We need a crewed observation sphere that our ship lowers on its crane, in its own frame. We run survey and diver-support work, and we want to take two observers and a pilot (240 kg together) down to 500 m with the cabin at surface pressure. We build our field equipment ourselves, and this is a single unit: one this year, no series. Our yard cuts, folds, welds, turns, mills and grinds, and we have regular suppliers for castings, forgings, pressings, springs, mouldings, printed parts, coatings and electronics.

A dive lasts 12 hours, and the crew must be able to live another 96 if something goes wrong. They should see ahead and to both sides; windows follow ASME PVHO-1. The crane has one hook. Keep the whole thing under 12 t in air with crew, no wider than 3.3 m, and with the hook no more than 6 m above the deck it stands on. In the water it must pull on the line with at least 3 t, so the line never goes slack. Launching through waves can double the load, so size the lifting gear for that. On the quay our truck picks it up: tines 200 mm wide and 80 mm thick, 1.5 m between centres.

The hatch must work by hand from inside and outside, with no more than 200 N, and leave at least 400 mm to climb through. It must not drop on anyone when let go. If the lift line parts, we have to find the sphere, talk to the crew and hook on a second line. On deck we must be able to equalise the cabin and get people out even if they can't help.

---

**What 500 m and one hook ask for**

Sea pressure is 1025 × 9.81 × 500 = 5.03 MPa. A sphere with room for three seats and a ladder needs about 2.1 m inside. At 2150 mm outside it displaces 5.2 m³, or 5.33 t of sea water. So there are two opposite problems: staying under 12 t in air, and being heavy enough in water to pull 3 t.

**A steel hull, because weight is needed anyway**

A lighter metal would save hull mass that I'd have to hang back on as ballast. I take S355 plate, 25 mm thick. The membrane stress is 5.03 × 1075² / (2 × 1062.5 × 25) = 109 MPa, about a third of yield. By the handbook's lower bound, elastic buckling takes 0.365 × 206,000 × (25 / 1062.5)² = 42 MPa of sea pressure; the steel would yield first, at about 16.

Welding the sphere from petals would put many pressure seams into it. Two pressed halves leave one girth seam. A level seam would run through the front window's ring, whose top edge lies 2° above the equator. I tilt the seam by 8°, so it rises at the front and clears the ring.

The finished hull is too big to machine conveniently. Hatch, window and penetrator rings are therefore machined loose, with 0.45 mm of stock on their seats, and welded in. After stress relief a portable grinder finishes the seats in place.

**Ballast, and what carries it**

Sixteen plates of 600 × 600 × 100 mm weigh about 280 kg each, 4.5 t together. With crew the total is 9.5 + 0.24 = 9.74 t. Taking off 5.33 t for the sphere and about 0.9 t for the steel outside it leaves some 3.5 t on the line. One layer fewer would leave 2.5 t, which is too little.

Releasable ballast would let the sphere float up by itself: without plates it is about 0.4 t light. But an accidental release would slacken the line under the crane. I bolt the ballast on with eight M20 rods and accept that the crew depend on a second line.

Slinging the sphere by its own lugs, with the ballast beneath, would send every launch shock through the pressure hull. Instead, four posts join the ballasted base to a top frame. The sphere sits between them on four struts with rubber cushions, held by bolted legs and stays. The base is 300 mm channel. Two box sections pass through it as fork pockets, 280 × 180 mm inside and 1520 mm between centres.

**Lifting at twice the weight**

Each bridle leg slopes at 37° and carries 9.74 × 9.81 / 4 / sin 37° = 40 kN at rest. The bridle is rated at 20 t, the choked main sling also at 20 t.

The pad eyes have 27 mm of steel beside the hole and are 25 mm thick: 80,000 / (2 × 27 × 25) = 59 MPa at double load. The posts lean in by 13° under upright heads, which puts 11 kN sideways into each head. Taken by the 406 mm head alone, that gives about 250 MPa including the pull, the highest figure I have in this path. All this assumes that the four legs pull alike. If one diagonal pair took everything, the head would see some 500 MPa, past its yield of 355. Two 12 t safety slings go to lugs on the hull.

**A hatch the sea shuts and a hand opens**

The sea presses on the lid with 5.03 × π × 304² = 1.46 MN. A 45° cone takes this, metal to metal, and the flange above it stands 0.15 mm clear. Two O-rings sit in dovetail grooves in the flange, where a mill can reach. The lid's 12 mm dome sees 5.03 × 492 / 24 = 103 MPa.

Bolts round the lid can't be worked from inside. Three hooks under the seat ring can, through a spindle with a handwheel at each end. The hooks only seat the seals, with 2 kN in each link. At the wheel, 200 N × 0.169 m gives 34 N m; locking needs an estimated 27. The links pass dead centre by 2° and a sprung plunger holds the disc.

The lid weighs down with about 264 N m at the hinge. A gas strut would be pushed in by the sea: 1.6 kN on a 20 mm rod. Two torsion springs of 14 mm wire don't notice depth. At 560 MPa each gives 560 × π × 14³ / 32 = 151 N m. Over the swing, an estimated 29 N m closing to 61 N m opening remains. Acetal brakes inside the coils hold 33 N m when wet, and a bronze bolt secures the raised lid.

Closing a dry lid takes up to 119 N m, and 200 N at the wheel's far rim would leave only 5 to spare. A bow of 12 mm bar is therefore welded on the lid's far side as a grip, 730 mm from the hinge, where 200 N give 146 N m.

**Windows**

Each is a 90° cone of cast acrylic with its wide end to the sea, so pressure seats it. The front one is 60 mm thick over a 170 mm bore, the side ones 45 mm over 100 mm. The seat's cone runs on past the inner face, so the acrylic can creep. Retaining rings press on rubber gaskets.

**Air for 108 hours**

Three people use about 85 l of oxygen an hour. A 20 l cylinder at 200 bar holds some 3900 l. Leaking into the cabin's 4.8 m³, it would take the air past 50 % oxygen. All three cylinders therefore hang in the base frame: 3 × 3900 / 85 = 138 h. Each bank passes a restrictor, so a cabin leak gives 15 l/min at most.

The crew breathe out about 0.13 kg of carbon dioxide an hour. Two fan scrubbers hold about 9 kg of soda lime, which binds a fifth of its weight: 1.8 kg against the dive's 1.6 kg. Under the step lie 20 kg of lithium hydroxide curtains, which bind about 16 kg against the 13 kg of 96 h.

**Power, lines and hoses**

The two scrubber fans are the only motors. Each of two separate 24 V batteries holds 25.6 × 50 = 1280 Wh. A dive takes 26 × 12 = 312 Wh, and the reserve at 11 W for 96 h takes 1056 Wh.

All lines enter through two stainless plates at the rear, with a stop valve on every pipe. The data and telephone cables follow the bridle to the ship. Oxygen hoses run up beside one rear leg and along the shell. Inside, the battery and fan leads run in clips round the floor's edge.

**Making one of it**

For a single unit I avoid dies and patterns of my own. Frames are sawn sections and laser-cut plate. Most hinge and lock parts are milled or turned from 316, with bronze or acetal where they slide. Valves, fans, rod ends, handwheels, batteries, instruments and rigging are bought.

**Assembly and service**

The ballast is stacked first, the base bolted on it, then the hull lowered onto its struts. The equipment ring comes in three segments and the floor in four planks 383 mm wide, so all of it passes the 520 mm hatch and can come out again. Ring and ladder have slots, because the hull shrinks at depth. Lid, windows, posts, top frame and rigging follow.

**Check against the brief**

- Three people, 240 kg: met, with three seats.
- 500 m: to be tested. Shell and dome hold on membrane stress and buckling (the dome's bound is 46 MPa); the stresses at openings, seats and welds have to be worked out, and then need the pressure test.
- Windows to PVHO-1: to be tested, once their thicknesses are worked out from its tables for 50 bar and the highest temperature. The side views are small, and look 46° off ahead. Whether the crew see abeam has to be drawn from the seats; if not, these windows must move further round.
- 12 + 96 h: air and power are met on estimated use, with 138 h of oxygen. Warm clothing for a bare steel hull, drinking water and food aren't in the model yet, and have to be chosen and stowed.
- Under 12 t: met at 9.74 t, an estimate until weighed.
- 3 t on the line: met at about 3.5 t, or 3.3 t without a crew, on the same estimate. The second figure is too close to count before the unit is weighed in water; if it falls short, ballast must be added.
- 3.3 m wide: met at 2.95 m from front to back, over the rope on the guard hoop, and 2.92 m across. Corner to corner the post brackets measure 3.34 m.
- Hook at 6 m: met at 5.12 m.
- Double lifting load: not met yet. The pieces worked above hold only if the legs share evenly, so the post heads need bracing or thicker pipe. Bridle and main sling are near their limit, with 19.5 t on a rating of 20 t; if the crewed sphere weighs over 10 t, both must be stronger. A proof lift must confirm the rest of the frame.
- Truck tines: met, with about 30 mm free at the tighter side of each.
- 400 mm passage: met at about 460 mm, between the raised lid's wheel and the ladder.
- 200 N: to be tested. The lock needs an estimated 27 of its 34 N m. Closing a dry lid takes up to 119 N m; 200 N give 146 at the grip and about 124 at the wheel's far rim. For the last of the swing the crew inside have only the wheel, but there the springs lead by 302 − 264 = 38 N m instead of 61, and the lid takes 96.
- No falling lid: not met yet. The brakes hold 33 N m against 29. It is thin on a rolling deck, so the bolt must be used. Where the springs lead by up to 61 N m, the lid rises by itself. Before release the hinge needs an oil damper, balanced against the sea's pressure, that slows the lid at every angle. Its size and its place at the hinge have to be worked out. At the speed of a closing hand it may drag by 27 N m at most, which is what the grip has to spare. The swing is then to be tested.
- Lost line: finding and talking are met, with a pinger and a through-water telephone. Hooking on a second line is not met yet. Two lugs are free for it, but the sphere can't rise by itself. Before release the two lugs therefore need a pick-up sling, rated for the doubled load and fitted before each dive, with a ring on the top frame, clear of the bridle, that an ROV can hook. Its length, its way past the lid's swing and the slack bridle, and a holder that lets the ring go have to be worked out. The proof lift must include this sling, because the ballast then hangs from the hull's bolted legs, and hooking it on at depth is to be tested.
- Rescue on deck: equalising and opening from outside are met, with a vent valve and a handwheel. Lifting a helpless person out through the hatch is to be tested. Hands alone can't do it, so the deck kit has a harness, a tripod with a hand winch rated for people, boards and a rescue stretcher. The tripod stands on the top frame, round the 1.12 m opening, once the bridle is unshackled, the safety slings are off the hook, and all are laid aside. A person's feet hang about 1.5 m below the harness ring, and hook and pulley take 0.3 m, so a tripod 2.1 m tall draws them 0.3 m clear of the frame. Boards pushed across the opening then take them, 3.4 m above the deck, and the ship's crane, which lifts the crewed sphere anyway, sets them down in the stretcher. The lift and the way down must be rehearsed on deck before the first dive.

The model still lacks the hinge's oil damper, the pick-up sling with its ring, the stronger post heads and the crew's survival kit.

design.py (build123d, millimetres) builds the pieces and their assembly, and ends with product, the parts list, where each made piece names the folder of its shop programs. Part 1 of 5:

FILE: design.py
"""Steel personnel sphere for three people and 500 m of sea water, in its ballasted lowering frame."""

import math
from functools import cache

from build123d import *
from build123d import SkipClean


# Hull. Heights of hull, hatch and cabin count from the sphere's centre; azimuths count from +x, the front is -90.
SPHERE_Z = 1980
HULL_IN, HULL_WALL = 1050, 25
HULL_R = HULL_IN + HULL_WALL
HULL_ZONES = 16  # each face of a pressing is drawn as so many zones of one sphere
SEAM_TILT = 8  # the girth seam rises at the front, clear of the viewports
WELD_GAP, LEAD_IN = 0.1, 0.6  # weld beads are left out
ROOT_GAP, ROOT_FACE, GIRTH_BEVEL = 0.15, 3, 30  # the pressure welds have closed roots: bevelled toward the cabin, back-gouged from the sea, welded through and radiographed
# The rings are two to four walls thick, and are welded in balanced runs with a strongback in the bore, so they move 0.3 at most. After stress relief
# a portable seat grinder takes their stock off in place, in the hull; the lid is small enough for the mill, and has more
SEAT_STOCK, LID_STOCK = 0.45, 1.5  # a wheel takes 0.5 at most
CORNERS = (45, 135, 225, 315)
SIDES = (0, 90, 180, 270)
FOOT_R, FOOT_Z, FOOT_PIPE, FOOT_WALL, FOOT_COPE, FOOT_D, FOOT_T = 620, -1130, 88.9, 6, 2, 220, 15
PAD_ELEVATION, PAD_D, PAD_T = -37, 120, 25
PAD_PLUG = 50  # a hole for the plug weld
LIFT_AZIMUTHS, LIFT_ELEVATION, LIFT_RISE, LIFT_BOSS, LIFT_T, LIFT_SPAN = (-34, 118, -146, 62), 57, 55, 42, 25, 5
STAY_ELEVATION, STAY_RISE, STAY_BOSS, STAY_LUG_T, STAY_SPAN = 14, 55, 34, 15, 3
LEG_R, LEG_W, LEG_T, LEG_BOTTOM, LEG_BOLTS = 720, 100, 15, -1120, (-1080, -940)
FLOOD_D = 12  # every closed section floods

# Viewports: 90 degree conical frustum windows and seats as in ASME PVHO-1
FRONT_PORT = dict(d=480, face=1090, seat_t=80, bore=170, window_d=290, window_t=60, clear=260, bolt_r=205, screw=12)
SIDE_PORT = dict(d=335, face=1085, seat_t=60, bore=100, window_d=190, window_t=45, clear=160, bolt_r=138, screw=10)
FRONT_PORT_AT = (-90, -10.5)  # azimuth, elevation
SIDE_PORTS_AT = ((-136, -14.5), (-44, -14.5))
PORT_SCREWS, PORT_TAP = 12, 24
RETAINER_T, RETAINER_EDGE = 20, 4
WINDOW_SUNK, WINDOW_LAND, GASKET_T = 2.5, 6.3, 3
CORD, GLAND_DEPTH, GLAND_W = 5.33, 4.55, 5.8  # AS568 3xx cord, squeezed 15%

# Penetrators, at the rear
PEN_AT = ((65, 25), (115, 25))
PEN_D, PEN_BORE, PEN_FACE, PEN_T = 290, 180, 1110, 80
PEN_PLATE_D, PEN_PLATE_T, PEN_SPIGOT, PEN_BOLT_R, PEN_SCREWS, PEN_TAP = 270, 25, 35, 117, 6, 20
PEN_PORT_R = 55  # the ports lie 78 apart; a handle sweeps 33 and a gauge 32, so each fitting screws in and works at whatever angle it stops
CONNECTOR_D, CONNECTOR_PITCH, CONNECTOR_TAP, CONNECTOR_SHANK, CONNECTOR_H = 16, 36, 12, 75, 80
G14, G14_PITCH, G14_DRILL, G14_DEPTH, G14_STUD, PORT_WAY = 13.157, 1.337, 11.8, 14, 12, 6  # G1/4 to ISO 228
OXYGEN_PORT, GAUGE_PORT, SEA_PORT, CABIN_PORT = 0, 90, 180, 270  # from below; each has a stop valve on the cabin side, and the first and third are tapped from the sea as well
VALVE_D, VALVE_L, VALVE_STEM, VALVE_TURN, NEEDLE_TURN, NIPPLE_L, INLET_L = 26, 80, 60, 90, 720, 28, 46
PILLAR_D, PILLAR_WALL, PILLAR_L, GUARD_T, GUARD_HOLE = 25, 7, 135, 8, 60  # a cage over each plate takes boots and lines, and lets a hand in
BEACON_AT, BEACON_STUD = (0, 70), 10

# Oxygen, in the base frame
# A cylinder in the cabin might hold 256 l at most, which would take its 4.7 m3 of air to 25% oxygen. So all three lie outside: one for the dive, two for the reserve.
# Three people use 85 l/h: the first cylinder's 3900 l last 46 h, and all three 138 h, for the 12 + 96 asked.
OXYGEN_D, OXYGEN_L, OXYGEN_FOOT, OXYGEN_ROWS, OXYGEN_OUTLET, OXYGEN_SPOUT = 204, 780, -450, (-250, 0, 250), 42, 45
BEARERS_AT, BEARER_W, BEARER_FLANGE, BEARER_WALL, BEARER_L = (-330, 110), 100, 50, 8, 1100
HOSE_WAYS = (((470, -130, 600), (490, 150, 650), (460, 360, 690), (430, 480, 760), (415, 540, 950)), ((375, 365, 640), (380, 420, 700), (385, 500, 780), (375, 555, 950)))  # up beside the rear right leg
# Two U-bolts draw each cylinder into the rubber liners with 2 kN each: at a friction of 0.3 they hold 2.4 kN along it, eight times its weight.
LINER_W, LINER_T, LINER_L, LINER_SQUEEZE, CLAMP_M = 60, 5, 760, 0.8, 12

# Hatch
HATCH_D, HATCH_TOP = 700, 1075
HATCH_BORE, HATCH_T, HATCH_CONE = 520, 100, 22
LID_D, LID_BORE, LID_CONE, LID_FLANGE, LID_GAP = 630, 490, 20, 16, 0.15  # the cone bears the sea's load, and the flange stands clear by the gap
SKIRT_D = 510  # the lid ring reaches down into the hatch, so that the hook pads lie wholly in its bore
SEAT_R = HATCH_BORE / 2 + HATCH_CONE
LID_UNDER, LID_FACE, LID_TOP = HATCH_TOP - LID_CONE, HATCH_TOP + LID_GAP, HATCH_TOP + LID_FLANGE
SEAL_RADII, SEAL_STRETCH = (291, 304), 0.01  # the seals lie in the flange, as a mill can't undercut a groove in a cone
DOVETAIL_MOUTH, DOVETAIL_DEPTH, DOVETAIL_ANGLE = 4.4, 4.35, 60  # narrower than the cord, which it holds in and squeezes 16%
DOME_R, DOME_T, DOME_APEX = 480, 12, 1138  # inside; 100 MPa at 500 m, and its thrust runs into the cone
HUB_D, HUB_NECK, HUB_UNDER, HUB_TOP = 130, 106, 1110, 1165
ARM_PAD_W, ARM_PAD_T, ARM_PAD_FRONT, ARM_PAD_R = 176, 28, -330, 255
HOOK_PAD_W, HOOK_PAD_T, HOOK_PAD_Z, HOOK_PAD_IN, HOOK_PAD_BEVEL = 90, 15, 1035, 200, 13
GRIP_Y, GRIP_R, GRIP_LEG, GRIP_D = 290, 60, 10, 12  # 200 N here give 146 N m at the hinge, and a dry lid takes 119
ARM_PAD_TOP = LID_TOP + ARM_PAD_T

# Hinge
HINGE_Y, HINGE_Z, HINGE_OPEN = -440, 1170, 100
HINGE_H = HINGE_Z - HATCH_TOP
SHELF_W, SHELF_T, SHELF_FRONT, SHELF_RIB_T = 280, 28, -530, 15
SHAFT_D, ARM_X, ARM_T, ARM_GAP = 30, 38, 40, 6
SHAFT_PLAY, HINGE_FLOAT = 0.05, 1  # the shaft slides through its keyed bores, and floats in its bushes so that the cone alone centres the lid
ARM_FOOT, ARM_FOOT_T, ARM_SCREWS, ARM_TAP, ARM_HUB, ARM_TAIL, ARM_CORNER = (110, 187), 24, (128, 168), 18, 36, (-15, -45), 9
TIE_AT, TIE_D, TIE_TAP = (75, -20), 25, 24
HOUSING_X = ARM_X + ARM_T + ARM_GAP
HOUSING_T, HOUSING_W, HOUSING_R, HOUSING_FOOT, HOUSING_SCREW, HOUSING_ROOT = 30, 160, 50, 30, 67, 6.5
HOUSING_OUT = HOUSING_X + HOUSING_T
HINGE_BUSH_D, HINGE_BUSH_PRESS, HINGE_BUSH_HEAD = 42, 0.06, 50
# The lid's weight gives 264 N m when shut and the two springs 301, at 560 MPa. They leave at most 29 N m closing and 61 opening, and the brakes hold 33 when wet.
WIRE_D, COIL_R, COIL_TURNS, COIL_PITCH, SPRING_BEND, SPRING_LEG, SPRING_PRELOAD = 14, 62, 14, 14.5, 24, 20, 128
LEG_RADIUS = math.hypot(COIL_R, SPRING_BEND)  # both legs lie straight under the shaft
COIL_ANGLE = 360 * COIL_TURNS - 2 * math.degrees(math.atan2(SPRING_BEND, COIL_R))
COIL_L = COIL_PITCH * COIL_ANGLE / 360
SPRING_L = COIL_L + 2 * (SPRING_BEND + SPRING_LEG)
SPRING_SEAT, SPRING_HOLE, SPRING_STEP = 19, 14.5, 17  # the next hole in a disc trims the balance by 20 N m
SPRING_X = HOUSING_OUT - SPRING_SEAT
DISC_X, DISC_T = round(SPRING_X + SPRING_L - SPRING_SEAT), 20
DISC_HUB_L = 20
COVER_D, COVER_WALL, COVER_GAP = 159, 3, 3
ARBOR_D, ARBOR_GAP, ARBOR_POCKET, BRAKE_FACE, BRAKE_SEAT, BRAKE_SEAT_L = 100, 2, 72, 76, 70.3, 10
BRAKE_SPRING = dict(wire=10, outer=70, active_coils=4, free_length=105, fitted_length=80)  # 2500 N
SHAFT_L, SHAFT_TAP = 2 * (DISC_X + DISC_T), 35  # the end bolts are long enough to draw the brake springs up
BIG_KEY = dict(b=8, h=7, length=36, shaft=4, hub=3.3)  # DIN 6885 A
SMALL_KEY = dict(b=6, h=6, length=40, shaft=3.5, hub=2.8)  # DIN 6885 A
SHIM_T = 1  # chosen at fitting, so that the shaft lies in the middle of its float
LATCH_R, LATCH_D, LATCH_HOLE, LATCH_STEM, LATCH_STEP, LATCH_TRAVEL, LATCH_TAP = 37, 14, 16.5, 10, 10, 14, 14
LATCH_CORD, LATCH_GROOVE, LATCH_GROOVE_W, KNOB_D, KNOB_STUD = 1.5, 11.5, 2, 32, 10

# Lock. Each link pushes with 2 kN to squeeze the hatch seals, and passes centre before the stop
# 200 N on the rim of a wheel give 34 N m. Unlocking takes 24: links 10, rod ends and pins 7, packing 3, detent 4 (10 if it has run dry). Locking takes 27 at most.
# Detent, spindle and hook pins are greased with PFPE, which is safe with oxygen
SPINDLE_D, SPINDLE_END, COLLAR_D, COLLAR_T, END_TAP = 25, 20, 44, 20, 20
PACKING_D, PACKING_ROOM, PACKING_LIPS, PACKING_BITE = 35, 15, 3, 0.55
BUSH_D, BUSH_FLANGE, BUSH_PRESS = 29, 4, 0.07
GLAND_D, GLAND_T, GLAND_SLEEVE, GLAND_RIM, GLAND_RIM_T, GLAND_BOLT_R, GLAND_TAP = 100, 12, 12, 64, 18, 41, 12
CLIP_GROOVE, CLIP_T = 23.9, 1.2  # DIN 471, 25
LIMIT_PIN, LIMIT_PIN_L, LIMIT_PIN_SEAT, LIMIT_PRESS = 10, 26, 16, 0.03
LOCK_TURN, PAST_CENTRE, CRANK_R, LOCK_DISC_D, LOCK_DISC_T = 80, 2, 40, 110, 20
HOOK_AZIMUTHS, HOOK_R, HOOK_Z, HOOK_LEVER, HOOK_T, HOOK_BOSS, HOOK_NOSE, HOOK_PIN = (30, 150, 270), 220, 1012, 48, 15, 14, 55, 12
PIN_HEAD, PIN_GROOVE, PIN_CLIP_T = 16, 10, 1.2  # DIN 6799, 10
ROD_END, ROD_END_B, ROD_END_C, ROD_END_HEAD, ROD_END_BALL, ROD_END_H, ROD_END_THREAD = 12, 16, 12, 32, 22.23, 54, 33  # ISO 12240-4 K
ROD_END_IN, ROD_END_SPACER, LOCKNUT_T = 18, 6, 6
LINK_AF, LINK_TAP = 17, 24
CLEVIS_L, CLEVIS_W, CLEVIS_BASE, CLEVIS_CHEEK, CLEVIS_SLOT, CLEVIS_SCREW = 86, 36, 8, 10, 15.6, 34
WHEEL_D, WHEEL_RIM, WHEEL_HUB, WHEEL_HUB_L, WHEEL_DISH = 360, 22, 40, 45, 20
DETENT_R, DETENT_AT, DETENT_D, DETENT_BORE, DETENT_FLOOR, DETENT_GAP, DETENT_TAP = 38, 100, 26, 17, 12, 3, 21  # it holds the wheels with 4 N m, locked or open
DIMPLE_D, DETENT_TIP = 12, 4
DETENT_SPRING = dict(wire=2, outer=16, active_coils=14, free_length=76, fitted_length=60)  # 58 N, and 73 when lifted
COLLAR_Z = HUB_TOP + GLAND_T
LINK_Z = HOOK_Z - HOOK_LEVER
LOCK_DISC_Z = LINK_Z + ROD_END_B / 2 + ROD_END_SPACER
DETENT_LIFT = (DIMPLE_D - DETENT_TIP) / 2
HOOK_SIDE = -(ROD_END_B / 2 + ROD_END_SPACER + HOOK_T / 2)
CLEVIS_OUT = CLEVIS_SLOT / 2 + CLEVIS_CHEEK

# Ballast and base. Heights count from the deck that it stands on; a corner's sizes run along its diagonal.
BALLAST_W, BALLAST_T, BALLAST_LAYERS, BALLAST_AT, BALLAST_EDGE, BALLAST_EYE = 600, 100, 4, 850, 5, 35
BALLAST_NOTCH, NOTCH_AT = 8, -30  # an upright seam beside the holes of each face
ROD_OFF, ROD_SEAT, ROD_L, HANGER_T = 270, 50, 410, 15
BASE_Z = BALLAST_T * BALLAST_LAYERS + HANGER_T
BASE_WEB, BASE_H, BASE_FLANGE, BASE_WALL, STIFFENER_AT = 1060, 300, 90, 10, 945
BASE_MID = BASE_Z + BASE_H / 2
FORK_AT, FORK_W, FORK_H, FORK_WALL, FORK_R, FORK_L = 760, 300, 200, 10, 20, 2240
CROSS_W, CROSS_H, CROSS_WALL, CROSS_R = 200, 100, 6, 12
DIAGONAL = math.sqrt(2)
CORNER_R, CORNER_T, CORNER_W = BASE_WEB * DIAGONAL, 20, BASE_FLANGE * 2 * DIAGONAL
DECK_T, DECK_IN, DECK_WIDE = 10, 880, 1230
DECK_Z = BASE_Z + BASE_H + DECK_T
STRUT_D, STRUT_WALL, STRUT_FOOT, GUSSET_R, GUSSET_T, CAP_D, CAP_T, CUSHION_T = 76.1, 5, 1420, 920, 10, 100, 10, 10
UPRIGHT_FLANGE, UPRIGHT_WALL, UPRIGHT_TOP, PACKER_T, PACKER_L = 50, 8, 1085, 6, 210
UPRIGHT_Z = BASE_MID + FORK_H / 2
ANODE_L, ANODE_W, ANODE_T, ANODE_STRAP, ANODE_PITCH, ANODE_AT = 280, 80, 40, 5, 330, 200

# Posts, guard and top frame
BRACKET_W, BRACKET_H, BRACKET_T, BRACKET_BOLT, BRACKET_ROWS = 240, 280, 12, 45, (-90, -30, 30, 90)
SHOE_L, SHOE_T, SHOE_CUT, RIB_AT, RIB_T, RIB_L, RIB_H = 150, 15, 45, 85, 10, 105, 200
POST_D, POST_WALL, POST_FOOT, POST_HEAD, FLANGE_Z = 76.1, 6, 1590, 1110, 2785
FLANGE_W, FLANGE_T, FLANGE_BOLT, FLANGE_CORNER = 160, 12, 58, 20
POST_LEAN = math.degrees(math.atan2(POST_FOOT - POST_HEAD, FLANGE_Z - FLANGE_T - DECK_Z))
POST_L = math.hypot(POST_FOOT - POST_HEAD, FLANGE_Z - FLANGE_T - DECK_Z)
STAY_W, STAY_T, STAY_SLOPE = 56, 10, 28
HOOP_Z, HOOP_D, HOOP_WALL, HOOP_FLOOD = 1680, 42.4, 3.2, (30, 90, 150)
SADDLE_W, SADDLE_H, SADDLE_T, SADDLE_DROP = 130, 110, 8, 48
TOP_Z, TOP_WEB, TOP_H, TOP_FLANGE, TOP_WALL = 3215, 780, 150, 75, 8
TOP_PLATE_W, TOP_PLATE_T, TOP_OPENING, HEAD_PLATE_W, HEAD_PLATE_T = 1620, 10, 1120, 290, 12
TOP_HOLES, TOP_HOLE = ((-530, 380), (530, 380)), 110
ROOF_Z = TOP_Z + TOP_H + TOP_PLATE_T
EYE_R, EYE_RISE, EYE_BASE, EYE_HOLE = 1020, 90, (930, 1130), 30

SHACKLE_PIN, SHACKLE_JAW, SHACKLE_BAR, SHACKLE_IN, SHACKLE_BOW = 28, 43, 25, 95, 68  # 12.5 t alloy bow shackle with bolt, RR-C-271 sizes
SHACKLE_FLATS, SHACKLE_HEAD, SHACKLE_NUT, SHACKLE_TAIL, SHACKLE_TAIL_D, SPLIT_HOLE = 41, 17, 22, 18, 24, 6.3
LINK_AT, MASTER_W, MASTER_L, MASTER_BAR = 4310, 110, 140, 32
ROPE_D, THIMBLE_R, THIMBLE_BAR, THIMBLE_L = 28, 40, 28, 130
HOOK_AT, SWING, TWIST = 5120, 5, 30  # the crane's hook
MAIN_SLING, SAFETY_SLING, SLING_T, SLING_EYE, SLING_CORD = 150, 90, 14, 36, 24
KNOT_AZIMUTH, KNOT_CORD = -82, 44
HANK_ROWS = ((1060, 78, 36), (1130, 98, 62), (1260, 96, 60), (1390, 84, 46), (1520, 102, 66), (1680, 100, 64), (1830, 84, 46), (1950, 104, 58), (2060, 140, 40), (2150, 150, 36), (2230, 120, 56), (2290, 100, 30))  # along the post, off it, radius
LINE_TAILS = (((-910, -1150, 720), (-910, -1185, 640), (-910, -1230, 400), (-910, -1230, 20)), ((-1150, -960, 720), (-1175, -965, 640), (-1190, -970, 400), (-1190, -970, 20)))  # loose ends at the front left
POST_LINES = ((8, 48), (14, 64), (20, 80))  # three parts of the front right hank run down its post to the deck
HITCHES, HITCH_TURNS, HITCH_PITCH, HITCH_TAIL = ((2, -1), (3, -1), (3, 1)), 3, 0.7, 110  # the front hanks are hitched to the hoop: post and side; turns, degrees a turn
HANK_TURNS = (-45, 45, -45, -15)  # about each post, from straight outward
LASHINGS, LASHING_D, LINE_D = (1130, 1390, 1830), 20, 16
WHIPPINGS, WHIPPING_D, WHIPPING_TURNS = ((2, 320, 0, 44), (3, 290, 30, 76)), 8, 3  # cord round the front posts: post, along it, off it, radius

# Cabin
FLOOR_Z, FLOOR_T, FLOOR_R, PLANK_W, PLANK_GAP, FLOOR_BOLT_R = -600, 12, 770, 385, 2, 730
RING_IN, RING_OUT, RING_AZIMUTHS, STEM_R, STEM_D, STEM_SPREAD, STEM_TAP, STEM_SLOT = 690, 830, (90, 210, 330), 795, 40, 30, 20, 19
RING_Z = FLOOR_Z - 2 * FLOOR_T
JOIST_Y, JOIST_T, JOIST_H, JOIST_ROOT, JOIST_TAB_X, JOIST_TAB, JOIST_PLAY = -50, 15, 80, 685, 680, 80, 0.5  # the beam under the planks, in front of the hand hole
BILGE_W, BILGE_D, BILGE_CORNER, BILGE_Y, BILGE_LIP, BILGE_LIP_T, BILGE_PLAY, FINGER_D, FINGER_AT = 260, 150, 30, 45, 12, 3, 0.5, 25, 90  # a hand hole over the lowest point, between seats and step
PROBE_D, PROBE_H, PROBE_TILT = 36, 60, 5  # its float closes with 40 mm in the bilge, which is 5 l; the 1.5 l that condense in a dive stand 21 deep
SEAT_W, SEAT_D, SEAT_H, SEAT_T, SEAT_FOOT, SEAT_PAD, SEATS_AT = 330, 300, 240, 4, 35, 50, ((-480, -140), (0, -200), (480, -140))
STEP_AT, PACK_W, PACK_D, PACK_H, PACK_GAP = (0, 290), 300, 180, 225, 4  # a fourth seat frame is the step under the hatch, and covers the reserve absorbent
LADDER_Y, LADDER_LAP, STILE_W, STILE_T, STILE_FOOT, STILE_SCREW, STILE_TAP, STILE_SLOT = 260, 90, 50, 8, 56, 30, 20, 18  # it hangs from the hatch ring, and slides on the step as the hull shrinks
RUNGS, RUNG_PITCH, RUNG_D, RUNG_WALL, RUNG_VENT = 4, 280, 30, 3, 10
BATTERY_W, BATTERY_L, BATTERY_H, TERMINAL_AT = 168, 260, 210, 95
BAND_W, BAND_T, BAND_FOOT, BAND_PLAY = 40, 2, 32, 0.3
BOTTLE_D, BOTTLE_R, EXTINGUISHER_H = 140, 560, 380
SCRUBBERS_AT, EXTINGUISHER_AT = (10, 150), 170
CONSOLE_AT, CONSOLE_W, CONSOLE_H, CONSOLE_BOLT, REGULATORS_AT = 112, 260, 620, 90, ((65, 550), (-65, 550))  # the oxygen stand, clear of the ladder's toe room
STAND_W, STAND_H, STAND_T, STAND_FOOT, STAND_BOLT, STRAP_W, STRAP_T, STRAPS_Z = 110, 340, 8, 60, 30, 25, 1.5, (110, 290)
SCRUBBER_H, SCRUBBER_WALL, SCRUBBER_INLET, SCRUBBER_INLETS, INLET_ROWS = 560, 3, 20, 8, (70, 230, 420)
GRID_Z, GRID_T, GRID_HOLE, GRID_PITCH = 15, 3, 8, 16
BED_D, BED_CORE, BED_END = 122, 40, 14  # the air crosses the lime from outside to the core: 500 l/min at 60 Pa, so that either scrubber alone holds the CO2 under 0.5%
SCRUBBER_BORE = BOTTLE_D - 2 * SCRUBBER_WALL
LIP_T, SPIGOT_L, CAP_SEAT = 6, 14, 135.5
FAN_W, FAN_T, FAN_PITCH, FAN_BORE, FAN_HUB = 92, 25, 82.5, 88, 36
PANEL_AT, PANEL_R, PANEL_W, PANEL_H, PANEL_D, PANEL_T, PANEL_FOOT, PANEL_BOLT = 41, 545, 290, 860, 110, 3, 45, 100
SIDE_FOOT, SIDE_FOOT_FROM, SIDE_FOOT_BOLT = 35, 30, (165, 85)
ISOLATORS_AT, STOP_AT, ALARM_AT, SWITCH_HOLE = ((-35, 530), (-95, 530)), (-95, 635), (-30, 635), 22.3
MONITOR_AT, ANALYSER_AT, PHONE_AT = (-70, 770), (70, 770), (70, 635)
LEAK_AT, CHARGERS_AT, CHARGE_FUSES_AT = (35, 530), ((-25, 240), (25, 240)), ((-75, 240), (75, 240))
OPERATORS_AT = (*ISOLATORS_AT, STOP_AT, ALARM_AT, LEAK_AT, *CHARGERS_AT, *CHARGE_FUSES_AT)
SWITCH_NOTCH = (3.2, 2 * PANEL_T, 13)  # the keyway of a 22 mm hole, IEC 60947-5-1
UNIT_W, UNIT_H, UNIT_D, UNIT_PITCH, UNIT_WAY, UNIT_SOCKET = 120, 110, 45, 90, 20, 4
BOARD_W, BOARD_H, BOARD_T, BOARD_HOLE, BOARD_INSET, BOARD_Z, STANDOFF_L = 264, 120, 1.6, 3.2, 5, 380, 12
CIRCUITS, CIRCUIT_PITCH, PLUG_ROW, FUSE_ROW, FUSE_WINDOW = ("reserve", "main", "leak", "monitor", "phone", "lamp", "fan 1", "fan 2", "alarm"), 24, 50, -11, (224, 34)  # the fuses face the crew
CIRCUIT_X = {name: (k - (len(CIRCUITS) - 1) / 2) * CIRCUIT_PITCH for k, name in enumerate(CIRCUITS)}
BOARD_PLUGS = {**{name: (x, PLUG_ROW) for name, x in CIRCUIT_X.items()}, "stop": (60, 25), "mute": (-38, 38), "alarm": (108, -22)}
BATTERY_PITCH = 7.62
LOOM_R, CLIPS_AT = 755, (5, 25, *range(60, 170, 20))

# Bought cable fittings
RUBBER_GROMMET_HOLE = 20  # hole in the panel
RUBBER_GROMMET_T = 3  # panel thickness
RUBBER_GROMMET_BORE = 15  # bore, for the cable
RUBBER_GROMMET_OD = 25  # flange diameter
RUBBER_GROMMET_F = 2  # flange thickness, each side
RUBBER_GROMMET_H = 7  # height over all
RUBBER_GROMMET_SKIN = 0  # skin that closes the bore at the outer face, 0 if open
P_CLIP_D = 10  # diameter of the cable, pipe or hose that it holds
P_CLIP_W = 12  # width of the steel band
P_CLIP_T = 0.8  # thickness of the band
P_CLIP_LINER = 1.5  # thickness of the rubber under the band
P_CLIP_BEND = 1.5  # inner radius of the upper leg's bend
P_CLIP_HOLE = 5.3  # screw hole
P_CLIP_HX = 13.0  # from the bundle's axis to the screw
P_CLIP_END = 19.0  # from the bundle's axis to the legs' end
P_CLIP_RUN = 5.34  # straight rubber on the lower leg
P_CLIP_ARC = 285  # how far the rubber goes round the loop
P_CLIP_WIDE = 14.4  # width over the rubber
P_CLIP_LEGS, LOOM_Z = 2 * P_CLIP_T + 0.2, P_CLIP_D / 2 + P_CLIP_LINER + P_CLIP_T

# Bought split pin, ISO 1234
SPLIT_PIN_OPENED_D = 5.8  # diameter over both legs
SPLIT_PIN_OPENED_L = 40  # length from the eye's foot to the end of the short leg
SPLIT_PIN_OPENED_C = 11.5  # width of the eye
SPLIT_PIN_OPENED_B = 12.6  # height of the eye
SPLIT_PIN_OPENED_A = 4  # the long leg beyond the short one
SPLIT_PIN_OPENED_PIN = 21.4  # straight length of the legs; eye and bends bear on the edges of the hole in the bolt's tail
SPLIT_PIN_OPENED_OPEN = 60  # angle by which each leg is bent

# ISO metric threads and fasteners
PITCH = {3: 0.5, 4: 0.7, 5: 0.8, 6: 1, 8: 1.25, 10: 1.5, 12: 1.75, 16: 2, 20: 2.5}
CORE = {3: 2.5, 4: 3.3, 5: 4.2, 6: 5, 8: 6.8, 10: 8.5, 12: 10.2, 16: 14, 20: 17.5}
CLEAR = {3: 3.4, 4: 4.5, 5: 5.5, 6: 6.6, 8: 9, 10: 11, 12: 13.5, 16: 17.5, 20: 22}
CAP_HEAD = {3: 5.5, 4: 7, 5: 8.5, 6: 10, 8: 13, 10: 16, 12: 18}
FLATS = {8: 13, 10: 16, 12: 18, 16: 24, 20: 30}
HEX_HEAD = {8: 5.3, 10: 6.4, 12: 7.5, 16: 10}
NUT_H = {10: 8.4, 12: 10.8, 16: 14.8, 20: 18}

ON = (Align.CENTER, Align.CENTER, Align.MIN)
UNDER = (Align.CENTER, Align.CENTER, Align.MAX)
CUT = Mode.SUBTRACT
FLIP = Rot(180, 0, 0)


def sin(a):
    return math.sin(math.radians(a))


def cos(a):
    return math.cos(math.radians(a))


def tan(a):
    return math.tan(math.radians(a))


def polar(r, a):
    return (r * cos(a), r * sin(a))


def turned(p, a):
    return (p[0] * cos(a) - p[1] * sin(a), p[0] * sin(a) + p[1] * cos(a))


def circle_of(r, count, start=0):
    return [polar(r, start + 360 * k / count) for k in range(count)]


def square_of(x, y):
    return [(i * x, j * y) for i in (-1, 1) for j in (-1, 1)]


def both_sides(half):
    """An outline that is symmetric about the x axis, from its upper half."""
    return [(x, -y) for x, y in half] + half[::-1]


def rise(radius, r):
    """Height of a sphere over its equator, r off the axis."""
    return math.sqrt(radius**2 - r**2)


def facing(at, way):
    return Location(Plane(origin=at, z_dir=way))


def radial(azimuth, elevation):
    """A frame at the sphere's centre whose z points out through the shell."""
    return Rot(0, 0, azimuth) * Rot(0, 90 - elevation, 0)


def point(place, *p):
    return (place * Pos(*p)).position


def way(place, *v):
    return point(place, *v) - place.position


def bore(d, depth):
    """A flat-bottomed hole down from each current place."""
    Cylinder(d / 2, depth, align=UNDER, mode=CUT)


def drilled(m, depth):
    """Depth of the tap drill under a blind thread."""
    return depth + 3 * PITCH[m]


def tapped(m, depth):
    """A blind thread down from each current place, with its tap drill."""
    bore(m, depth)
    bore(CORE[m], drilled(m, depth))


def lead_in(d, z):
    """A chamfer at the mouth of a bore on the z axis, which opens upward at z."""
    with Locations((0, 0, z)):
        Cone(d / 2 - LEAD_IN, d / 2 + LEAD_IN, 2 * LEAD_IN, align=UNDER, mode=CUT)


def holes(places, d):
    """Round holes in the current sketch."""
    with Locations(*places):
        Circle(d / 2, mode=CUT)


def keyway(d, key, angle=0):
    """A hub's bore and keyway in the current sketch."""
    Circle(d / 2, mode=CUT)
    Rectangle(d / 2 + key["hub"], key["b"], rotation=angle, align=(Align.MIN, Align.CENTER), mode=CUT)


def section(points):
    """Half of a round piece's section, from (radius, z) points."""
    with BuildSketch(Plane.XZ, mode=Mode.PRIVATE) as half:
        Polygon(*points, align=None)
    return half.sketch


def mitre(z, angle, keep):
    """A saw cut through the axis at z, rising toward +x."""
    split(bisect_by=Plane(origin=(0, 0, z), z_dir=(-sin(angle), 0, cos(angle))), keep=keep)


# Places and lengths that follow from the sizes
CENTRE = Pos(0, 0, SPHERE_Z)
UPPER, LOWER = Rot(-SEAM_TILT, 0, 0) * Rot(0, 0, 45), Rot(180 - SEAM_TILT, 0, 0)
UPPER_OPENINGS = [(way(UPPER.inverse() * place, 0, 0, 1), d + 2 * ROOT_GAP) for place, d in [(Location(), HATCH_D), *[(radial(*at), PEN_D) for at in PEN_AT]]]
LOWER_OPENINGS = [(way(LOWER.inverse() * radial(*at), 0, 0, 1), port["d"] + 2 * ROOT_GAP) for at, port in [(FRONT_PORT_AT, FRONT_PORT), *[(at, SIDE_PORT) for at in SIDE_PORTS_AT]]]
FOOT_MITRE = math.degrees(math.asin(FOOT_R / HULL_R))
FOOT_L = -rise(HULL_R, FOOT_R) - FOOT_Z - FOOT_T
STEM_MITRE = math.degrees(math.asin(STEM_R / HULL_IN))
STEM_L = RING_Z + rise(HULL_IN, STEM_R) - 0.7
PAD_AT = rise(HULL_R, PAD_PLUG / 2)
CAP_AT = PAD_AT + PAD_T + CUSHION_T + CAP_T
STRUT_RUN, STRUT_RISE = STRUT_FOOT - CAP_AT * cos(PAD_ELEVATION), SPHERE_Z + CAP_AT * sin(PAD_ELEVATION) - DECK_Z
STRUT_L, STRUT_LEAN = math.hypot(STRUT_RUN, STRUT_RISE), math.degrees(math.atan2(STRUT_RUN, STRUT_RISE))
STRUT_MITRE = 90 + PAD_ELEVATION - STRUT_LEAN
HEAD_L = TOP_Z - HEAD_PLATE_T - FLANGE_Z - FLANGE_T
HOOP_OFF = POST_D / 2 + SADDLE_T + HOOP_D / 2 + 1.5
HOOP_R = POST_FOOT - (HOOP_Z - DECK_Z) * tan(POST_LEAN) + HOOP_OFF / cos(POST_LEAN)
HOOP_UP = (HOOP_Z - DECK_Z - HOOP_OFF * sin(POST_LEAN)) / cos(POST_LEAN)
STAY_PIN = polar(HULL_R + STAY_RISE, STAY_ELEVATION)
STAY_L = ((POST_FOOT - STAY_PIN[0]) * cos(POST_LEAN) - (SPHERE_Z + STAY_PIN[1] - DECK_Z) * sin(POST_LEAN) - POST_D / 2) / cos(STAY_SLOPE - POST_LEAN)
LIFT_PIN = polar(HULL_R + LIFT_RISE, LIFT_ELEVATION)
CRANK_PIN = polar(CRANK_R, -PAST_CENTRE)
LINK_SPAN = math.hypot(HOOK_R - CRANK_PIN[0], CRANK_PIN[1])
LINK_L = LINK_SPAN - 2 * (ROD_END_H - ROD_END_IN)
LOCK_AT = HOOK_AZIMUTHS[0] - PAST_CENTRE
LATCH_AT = polar(LATCH_R, 90 - HINGE_OPEN)
ARBOR_X = HOUSING_OUT + HINGE_BUSH_HEAD
BRAKE_X = DISC_X - DISC_HUB_L - BRAKE_SPRING["fitted_length"]
SHAFT_KEYS = [s * x for x in (ARM_X + ARM_T / 2, (ARBOR_X + BRAKE_X) / 2, SHAFT_L / 2 - BIG_KEY["length"] / 2 - 1) for s in (1, -1)]  # arms, arbors, discs
SHAFT_SLOTS = [*SHAFT_KEYS, SHAFT_L / 2 - BIG_KEY["b"], BIG_KEY["b"] - SHAFT_L / 2]  # the last keys slide in from the ends, once the springs are wound
SPRING_HOLES = [polar(LEG_RADIUS, k * SPRING_STEP - 90) for k in (-1, 0, 1)]
SPINDLE_BOTTOM, SPINDLE_STEP, SPINDLE_TOP = LOCK_DISC_Z - WHEEL_HUB_L + 1, LOCK_DISC_Z + LOCK_DISC_T, COLLAR_Z + COLLAR_T + WHEEL_HUB_L - 1
SPINDLE_KEYS = (SPINDLE_STEP - 2 - SMALL_KEY["length"] / 2, COLLAR_Z + COLLAR_T + 2 + SMALL_KEY["length"] / 2)
CLIP_Z = HUB_UNDER - 0.3 - CLIP_T
BUSH_TOP = HUB_TOP - GLAND_SLEEVE - PACKING_ROOM
ARM_TAPS = [(s * (ARM_X + ARM_T / 2), HINGE_Y + u) for s in (-1, 1) for u in ARM_SCREWS]
CLEVIS_TAPS = [(HOOK_R, HOOK_SIDE + s * CLEVIS_SCREW) for s in (-1, 1)]
DETENT_PLACE = polar(DETENT_R, LOCK_AT + DETENT_AT)
DETENT_L = HUB_UNDER - SPINDLE_STEP - DETENT_GAP
DETENT_SEAT = HUB_UNDER - DETENT_FLOOR - 10 - DETENT_SPRING["fitted_length"]  # the spring stands on the head of the post's M10 screw
DIMPLES = [polar(DETENT_R, DETENT_AT - turn) for turn in (0, LOCK_TURN)]
SHELF_TAPS = [(x, HINGE_Y + y) for x, y in square_of(HOUSING_X + HOUSING_T / 2, HOUSING_SCREW)]
PEN_PORTS = [polar(PEN_PORT_R, a) for a in (GAUGE_PORT, CABIN_PORT, SEA_PORT, OXYGEN_PORT)]
SEA_TAPS = PEN_PORTS[2:]
CONNECTOR_TAPS = [(0, s * CONNECTOR_PITCH / 2) for s in (-1, 1)]
PILLARS = circle_of(PEN_BOLT_R, PEN_SCREWS, 180 / PEN_SCREWS)
GUARD_Z = PEN_PLATE_T + PILLAR_L
CLAMP_R = (OXYGEN_D + CLAMP_M) / 2
CLAMP_HOLES = [(y + s * CLAMP_R, 0) for y in OXYGEN_ROWS for s in (-1, 1)]
OXYGEN_Z = UPRIGHT_Z - LINER_T + LINER_SQUEEZE - OXYGEN_D / 2
ROD_HOLES = circle_of(ROD_OFF, 2, -45)
BRACKET_HOLES = [(s * BRACKET_BOLT, z) for s in (-1, 1) for z in BRACKET_ROWS]
ANODE_TAPS = [i * ANODE_AT + j * ANODE_PITCH / 2 for i in (-1, 1) for j in (-1, 1)]
FLOOR_BOLTS = circle_of(FLOOR_BOLT_R, 12, 15)
RING_TAPS = [polar(FLOOR_BOLT_R, a) for a in (-45, -15, 15, 45)]
STANDS_AT = (*SCRUBBERS_AT, EXTINGUISHER_AT)
SEAT_HOLES = square_of(SEAT_W / 2 + SEAT_FOOT - 11, SEAT_D / 2 - 30)
STEP_TOP, STILE_X = FLOOR_Z + SEAT_H, (SEAT_W + STILE_T) / 2
STILE_L = HATCH_TOP - HATCH_T - STEP_TOP + LADDER_LAP
RUNGS_UP = [LADDER_LAP + k * RUNG_PITCH for k in range(1, RUNGS + 1)]
LADDER_TAPS = [(s * (STILE_X - STILE_SCREW), LADDER_Y) for s in (1, -1)]
STEP_TAPS = [(s * SEAT_W / 2, LADDER_Y - STEP_AT[1], SEAT_H - LADDER_LAP / 2) for s in (1, -1)]
BAND_HOLES = [(s * (BATTERY_W / 2 + BAND_PLAY + BAND_T + BAND_FOOT - 10), 0) for s in (-1, 1)]
STAND_HOLES = [(BOTTLE_D / 2 + STAND_FOOT - 16, s * STAND_BOLT) for s in (-1, 1)]
CONSOLE_HOLES = [(STAND_HOLES[0][0], s * CONSOLE_BOLT) for s in (-1, 1)]
REGULATOR_SCREWS = [(y + s * UNIT_PITCH / 2, z) for y, z in REGULATORS_AT for s in (-1, 1)]
PANEL_FEET = [(s * PANEL_BOLT, 15 - PANEL_FOOT) for s in (-1, 1)] + [(s * SIDE_FOOT_BOLT[0], SIDE_FOOT_BOLT[1]) for s in (-1, 1)]
LONG_BAND_HOLES = [(s * (BATTERY_L / 2 + BAND_PLAY + BAND_T + BAND_FOOT - 10), 0) for s in (-1, 1)]
BATTERIES_AT = (SEATS_AT[0], SEATS_AT[2])
SEAT_TAPS = [(x + u, y + v) for x, y in (*SEATS_AT, STEP_AT) for u, v in SEAT_HOLES]
BAND_TAPS = [(x + u, y + v) for x, y in BATTERIES_AT for u, v in BAND_HOLES + [turned(p, 90) for p in LONG_BAND_HOLES]]
STAND_TAPS = [turned((BOTTLE_R + u, v), a) for a, places in [*[(a, STAND_HOLES) for a in STANDS_AT], (CONSOLE_AT, CONSOLE_HOLES)] for u, v in places]
PANEL_TAPS = [turned((PANEL_R + v, -u), PANEL_AT) for u, v in PANEL_FEET]
CLIP_TAPS = [polar(LOOM_R - P_CLIP_HX, a) for a in CLIPS_AT]
FLOOR_TAPS = {5: CLIP_TAPS, 6: SEAT_TAPS + BAND_TAPS + PANEL_TAPS, 8: STAND_TAPS}
BOARD_HOLES = [(x, j * (BOARD_H / 2 - BOARD_INSET)) for x in (BOARD_INSET - BOARD_W / 2, CIRCUIT_PITCH / 2, BOARD_W / 2 - BOARD_INSET) for j in (-1, 1)]
UNIT_SCREWS = [(x + s * UNIT_PITCH / 2, z) for x, z in (MONITOR_AT, PHONE_AT, ANALYSER_AT) for s in (-1, 1)]
PANEL_HOLES = [*[(p, SWITCH_HOLE) for p in OPERATORS_AT], (MONITOR_AT, UNIT_WAY), (PHONE_AT, UNIT_WAY), *[(p, CLEAR[4]) for p in UNIT_SCREWS], *[((-x, BOARD_Z + z), CLEAR[3]) for x, z in BOARD_HOLES]]
LAMP_HOLES = [((0, PANEL_D / 2), UNIT_WAY), *[((s * UNIT_PITCH / 2, PANEL_D / 2), CLEAR[4]) for s in (-1, 1)]]


# Hull


RIM_Z, RIM_R = ROOT_GAP / 2, HULL_R - ROOT_FACE
RIM_RISE = RIM_Z + (RIM_R - HULL_IN) * tan(GIRTH_BEVEL)


def hemisphere(openings):
    with SkipClean(), BuildPart() as shell:
        step = 90 / HULL_ZONES
        arcs = [Edge.make_circle(r, Plane.XZ, k * step or math.degrees(math.asin(z / r)), (k + 1) * step) for r, z in ((HULL_IN, RIM_RISE), (HULL_R, RIM_Z)) for k in range(HULL_ZONES)]
        rim = [(rise(HULL_IN, RIM_RISE), 0, RIM_RISE), (RIM_R, 0, RIM_Z), (rise(HULL_R, RIM_Z), 0, RIM_Z)]
        ends = [Edge.make_line(*rim[:2]), Edge.make_line(*rim[1:]), Edge.make_line((0, 0, HULL_IN), (0, 0, HULL_R))]
        revolve(Face(Wire(arcs + ends)), Axis.Z, clean=False)
        for out, d in openings:
            with Locations(facing(out * (HULL_R + HULL_WALL), out)):
                bore(d, HULL_R / 4)
    return shell.part


def make_upper_shell():
    return hemisphere(UPPER_OPENINGS)


def make_lower_shell():
    return hemisphere(LOWER_OPENINGS)


def weld_bevel(d, face, t):
    """The width of the 45 degree bevel on a ring of thickness t that stands in the shell with its face so far from the centre."""
    return round(rise(HULL_R, d / 2)) - ROOT_FACE - (face - t)


def ring_outside(d, face, t, top=0):
    bevel = weld_bevel(d, face, t)
    return [(d / 2, top), (d / 2, top - t + bevel), (d / 2 - bevel, top - t)]


def make_hatch_ring():
    under = HATCH_TOP - HATCH_T
    with BuildPart() as ring:
        revolve(section([*ring_outside(HATCH_D, HATCH_TOP, HATCH_T, HATCH_TOP), (HATCH_BORE / 2, under), (HATCH_BORE / 2, HATCH_TOP - HATCH_CONE), (SEAT_R, HATCH_TOP)]), Axis.Z)
        with Locations(*[Pos(*p, under) * FLIP for p in LADDER_TAPS]):
            tapped(8, STILE_TAP)
    return ring.part


def seat_profile(port):
    """The cone runs on past the window's inner face, so that the acrylic can creep."""
    r, ledge = port["window_d"] / 2, -WINDOW_SUNK - WINDOW_LAND
    return [(port["bore"] / 2, ledge - r + port["bore"] / 2), (r, ledge), (r + GLAND_DEPTH, ledge), (r + GLAND_DEPTH, 0)]


def port_bolts(port):
    return circle_of(port["bolt_r"], PORT_SCREWS, 180 / PORT_SCREWS)


def window_seat(port):
    with BuildPart() as seat:
        revolve(section([*ring_outside(port["d"], port["face"], port["seat_t"]), (port["bore"] / 2, -port["seat_t"]), *seat_profile(port)]), Axis.Z)
        with Locations(*port_bolts(port)):
            tapped(port["screw"], PORT_TAP)
    return seat.part


def window_profile(port):
    r = port["window_d"] / 2
    return [(r - port["window_t"] + WINDOW_LAND, -port["window_t"]), (r, -WINDOW_LAND), (r, -1), (r - 1, 0)]


def window(port):
    """Cast acrylic, annealed after turning and polishing as ASME PVHO-1 asks."""
    with BuildPart() as pane:
        revolve(section([(0, 0), (0, -port["window_t"]), *window_profile(port)]), Axis.Z)
    return pane.part


def gasket(port):
    with BuildPart() as ring:
        with BuildSketch():
            Circle(port["window_d"] / 2 + GLAND_DEPTH - 0.5)
            Circle(port["clear"] / 2, mode=CUT)
        extrude(amount=GASKET_T)
    return ring.part


def retainer(port):
    with BuildPart() as ring:
        with BuildSketch():
            Circle(port["d"] / 2)
            Circle(port["clear"] / 2, mode=CUT)
        extrude(amount=RETAINER_T)
        chamfer(ring.edges().group_by(Axis.Z)[-1], RETAINER_EDGE)
        with Locations(*[(*p, RETAINER_T) for p in port_bolts(port)]):
            bore(CLEAR[port["screw"]], RETAINER_T)
            bore(CAP_HEAD[port["screw"]] + 2, RETAINER_T / 2)
    return ring.part


def make_front_seat():
    return window_seat(FRONT_PORT)


def make_side_seat():
    return window_seat(SIDE_PORT)


def make_front_window():
    return window(FRONT_PORT)


def make_side_window():
    return window(SIDE_PORT)


def make_front_gasket():
    return gasket(FRONT_PORT)


def make_side_gasket():
    return gasket(SIDE_PORT)


def make_front_retainer():
    return retainer(FRONT_PORT)


def make_side_retainer():
    return retainer(SIDE_PORT)


PEN_LEAD = 3
PEN_RING_BORE = [(PEN_BORE / 2 + PEN_LEAD * tan(30), 0), (PEN_BORE / 2, -PEN_LEAD), (PEN_BORE / 2, -PEN_T)]


def make_penetrator_ring():
    with BuildPart() as ring:
        revolve(section([*ring_outside(PEN_D, PEN_FACE, PEN_T)[::-1], *PEN_RING_BORE]), Axis.Z)
        with Locations(*circle_of(PEN_BOLT_R, PEN_SCREWS)):
            tapped(10, PEN_TAP)
    return ring.part


SPIGOT_R = PEN_BORE / 2 - 0.125  # the play leaves room for the bore's nickel, and for the ring to shrink at depth
PEN_GROOVE_Z = -(PEN_SPIGOT + GLAND_W) / 2 - 1


def make_penetrator_plate():
    root = PEN_BORE / 2 - GLAND_DEPTH
    groove = [(SPIGOT_R, PEN_GROOVE_Z), (root, PEN_GROOVE_Z), (root, PEN_GROOVE_Z + GLAND_W), (SPIGOT_R, PEN_GROOVE_Z + GLAND_W)]
    with BuildPart() as plate:
        rim = [(PEN_PLATE_D / 2, 0), (PEN_PLATE_D / 2, PEN_PLATE_T - 2), (PEN_PLATE_D / 2 - 2, PEN_PLATE_T)]
        revolve(section([(0, PEN_PLATE_T), (0, -PEN_SPIGOT), (SPIGOT_R - 1, -PEN_SPIGOT), (SPIGOT_R, 1 - PEN_SPIGOT), *groove, (SPIGOT_R, 0), *rim]), Axis.Z)
        with Locations((0, 0, PEN_PLATE_T)):
            with Locations(*circle_of(PEN_BOLT_R, PEN_SCREWS)):
                bore(CLEAR[10], PEN_PLATE_T)
            with Locations(*PILLARS):
                bore(10, PEN_PLATE_T)
            bore(CONNECTOR_D, PEN_PLATE_T + PEN_SPIGOT)
            with Locations(*CONNECTOR_TAPS):
                tapped(6, CONNECTOR_TAP)
        with Locations(*[Pos(*p, -PEN_SPIGOT) * FLIP for p in PEN_PORTS], *[Pos(*p, PEN_PLATE_T) for p in SEA_TAPS]):
            bore(G14, G14_DEPTH)
            bore(G14_DRILL, G14_DEPTH + 4)
            bore(PORT_WAY, PEN_PLATE_T + PEN_SPIGOT)
    return plate.part


def make_guard_pillar():
    return pipe(PILLAR_D, PILLAR_WALL, PILLAR_L)


def make_guard_plate():
    """The connector's plug passes through its middle."""
    with BuildPart() as guard:
        with BuildSketch():
            Circle(PEN_PLATE_D / 2)
            Circle(GUARD_HOLE / 2, mode=CUT)
            holes(PILLARS, CLEAR[10])
            holes([BEACON_AT], BEACON_STUD)
        extrude(amount=GUARD_T)
    return guard.part


def shell_lug(elevation, height, boss, span, hole, t):
    """A lug in a meridian plane: x is off the sphere's axis, y is up."""
    with BuildPart() as lug:
        with BuildSketch(Plane.XY.rotated((0, 0, elevation))):
            with BuildLine():
                eye = CenterArc((HULL_R + height, 0), boss, -75, 150)
                root = CenterArc((0, 0), HULL_R, -span, 2 * span)
                Line(eye @ 0, root @ 0)
                Line(eye @ 1, root @ 1)
            make_face()
            holes([(HULL_R + height, 0)], hole)
        extrude(amount=t)
    return lug.part


def make_lifting_lug():
    return shell_lug(LIFT_ELEVATION, LIFT_RISE, LIFT_BOSS, LIFT_SPAN, EYE_HOLE, LIFT_T)


def make_stay_lug():
    return shell_lug(STAY_ELEVATION, STAY_RISE, STAY_BOSS, STAY_SPAN, CLEAR[16], STAY_LUG_T)


def make_leg_lug():
    with BuildPart() as lug:
        with BuildSketch():
            with Locations((LEG_R, LEG_BOTTOM)):
                Rectangle(LEG_W, HULL_R / 2, align=(Align.CENTER, Align.MIN))
            Circle(HULL_R, mode=CUT)
            holes([(LEG_R, z) for z in LEG_BOLTS], CLEAR[16])
        extrude(amount=LEG_T)
    return lug.part


def make_strut_pad():
    with BuildPart() as pad:
        with BuildSketch():
            Circle(PAD_D / 2)
            Circle(PAD_PLUG / 2, mode=CUT)
        extrude(amount=PAD_T)
    return pad.part


def pipe(d, wall, length, start=0, end=0):
    """A sawn pipe along z; its ends pass through the axis at 0 and at its length."""
    with BuildPart() as tube:
        with BuildSketch(Plane.XY.offset(-d)):
            Circle(d / 2)
            if wall:
                Circle(d / 2 - wall, mode=CUT)
        extrude(amount=length + 2 * d)
        mitre(0, start, Keep.TOP)
        mitre(length, end, Keep.BOTTOM)
    return tube.part

def make_foot_pipe():
    """Its upper end is coped to the shell."""
    with BuildPart() as foot:
        add(pipe(FOOT_PIPE, FOOT_WALL, FOOT_L + FOOT_COPE, end=FOOT_MITRE))
        with Locations((-FOOT_R, 0, -FOOT_Z - FOOT_T)):
            Sphere(HULL_R, rotation=(0, 0, 180), mode=CUT)
    return foot.part


def make_foot_plate():
    with BuildPart() as plate:
        with BuildSketch():
            Circle(FOOT_D / 2)
            Circle(FLOOD_D, mode=CUT)
        extrude(amount=FOOT_T)
    return plate.part


def make_stem():
    with BuildPart() as stem:
        add(pipe(STEM_D, 0, STEM_L, start=STEM_MITRE))
        with Locations((0, 0, STEM_L)):
            tapped(10, STEM_TAP)
    return stem.part


def make_hinge_shelf():
    with BuildPart() as shelf:
        with BuildSketch():
            with Locations((0, SHELF_FRONT)):
                Rectangle(SHELF_W, -SHELF_FRONT / 2, align=(Align.CENTER, Align.MIN))
            Circle(HATCH_D / 2, mode=CUT)
            holes(SHELF_TAPS, 12)
        extrude(amount=SHELF_T)
    return shelf.part


def make_shelf_rib():
    with BuildPart() as rib:
        with BuildSketch():
            inner, outer, top = HATCH_D / 2, -SHELF_FRONT - SHELF_RIB_T, HATCH_TOP - SHELF_T
            Polygon((inner, top), (inner, top - SHELF_W / 2), (outer, top - SHELF_W / 2), (outer, top), align=None)
            Circle(HULL_R, mode=CUT)
        extrude(amount=SHELF_RIB_T)
    return rib.part


# Hatch lid and hinge

DOVETAIL_FLOOR = DOVETAIL_MOUTH + 2 * DOVETAIL_DEPTH / tan(DOVETAIL_ANGLE)
SEAL_Z = (HATCH_TOP + LID_FACE + DOVETAIL_DEPTH) / 2
DROP_HOLES, DROP_D = [(r, 0) for r in SEAL_RADII], 9.5  # where the cutter enters each groove, and a pick lifts the ring out


def make_lid_ring():
    with BuildPart() as ring:
        with BuildSketch(Plane.XZ):
            Polygon((LID_BORE / 2, HOOK_PAD_Z), (SKIRT_D / 2, HOOK_PAD_Z), (SKIRT_D / 2, LID_UNDER), (SEAT_R - LID_CONE, LID_UNDER),
                    (SEAT_R + LID_GAP, LID_FACE), (LID_D / 2, LID_FACE), (LID_D / 2, LID_TOP), (LID_BORE / 2, LID_TOP), align=None)
            with Locations(*[(r, LID_FACE) for r in SEAL_RADII]):
                Polygon((DOVETAIL_MOUTH / 2, 0), (DOVETAIL_FLOOR / 2, DOVETAIL_DEPTH), (-DOVETAIL_FLOOR / 2, DOVETAIL_DEPTH), (-DOVETAIL_MOUTH / 2, 0), align=None, mode=CUT)
        revolve(axis=Axis.Z)
        with Locations(*[Pos(*p, LID_FACE) * FLIP for p in DROP_HOLES]):
            bore(DROP_D, DOVETAIL_DEPTH)
    return ring.part


def make_arm_pad():
    """It is ground flat and tapped after welding, so that both arms stand in one plane."""
    with BuildPart() as pad:
        with BuildSketch():
            with Locations((0, ARM_PAD_FRONT)):
                Rectangle(ARM_PAD_W, -ARM_PAD_FRONT / 2, align=(Align.CENTER, Align.MIN))
            Circle(ARM_PAD_R, mode=CUT)
        extrude(amount=ARM_PAD_T)
        with Locations(*[(*p, ARM_PAD_T) for p in ARM_TAPS]):
            tapped(12, ARM_TAP)
    return pad.part


def make_lid_grip():
    """A bow of round bar, welded on before the seal grooves are cut."""
    return u_bolt(GRIP_R, GRIP_LEG, GRIP_D)


HOOK_PAD_R = LID_BORE / 2 - WELD_GAP


def make_hook_pad():
    """It goes in once the dome's weld has been radiographed, with one butt weld from below: welded through on a ceramic strip,
    ground flush and tested by ultrasound. The hook's 136 N m give 40 MPa in its 90 x 15."""
    with BuildPart() as pad:
        with BuildSketch():
            with Locations((HOOK_PAD_IN, HOOK_SIDE)):
                Rectangle(HOOK_PAD_W, HOOK_PAD_W, align=(Align.MIN, Align.CENTER))
            Circle(HOOK_PAD_R, mode=Mode.INTERSECT)
            holes(CLEVIS_TAPS, 8)
        extrude(amount=HOOK_PAD_T)
        chamfer(pad.edges().group_by(Axis.Z)[0].sort_by(Axis.X)[-1], HOOK_PAD_BEVEL)
    return pad.part


DOME_ANGLE = math.degrees(math.asin((LID_BORE / 2 - ROOT_GAP) / (DOME_R + DOME_T)))  # its square edge leaves a V toward the cabin
DOME_HOLE = HUB_D + 2 * ROOT_GAP


def make_lid_dome():
    with BuildPart() as dome:
        with BuildSketch(Plane.XZ):
            Circle(DOME_R + DOME_T)
            Circle(DOME_R, mode=CUT)
            Polygon((0, 0), polar(2 * DOME_R, 90 - DOME_ANGLE), (0, 2 * DOME_R), align=None, mode=Mode.INTERSECT)
            Rectangle(DOME_HOLE, 4 * DOME_R, mode=CUT)
        revolve(axis=Axis.Z)
    return dome.part


HUB_LEAD = 2
HUB_BORE = [(PACKING_D / 2 + HUB_LEAD * tan(30), HUB_TOP), (PACKING_D / 2, HUB_TOP - HUB_LEAD), (PACKING_D / 2, BUSH_TOP - BUSH_FLANGE), (BUSH_D / 2, BUSH_TOP - BUSH_FLANGE), (BUSH_D / 2, HUB_UNDER)]
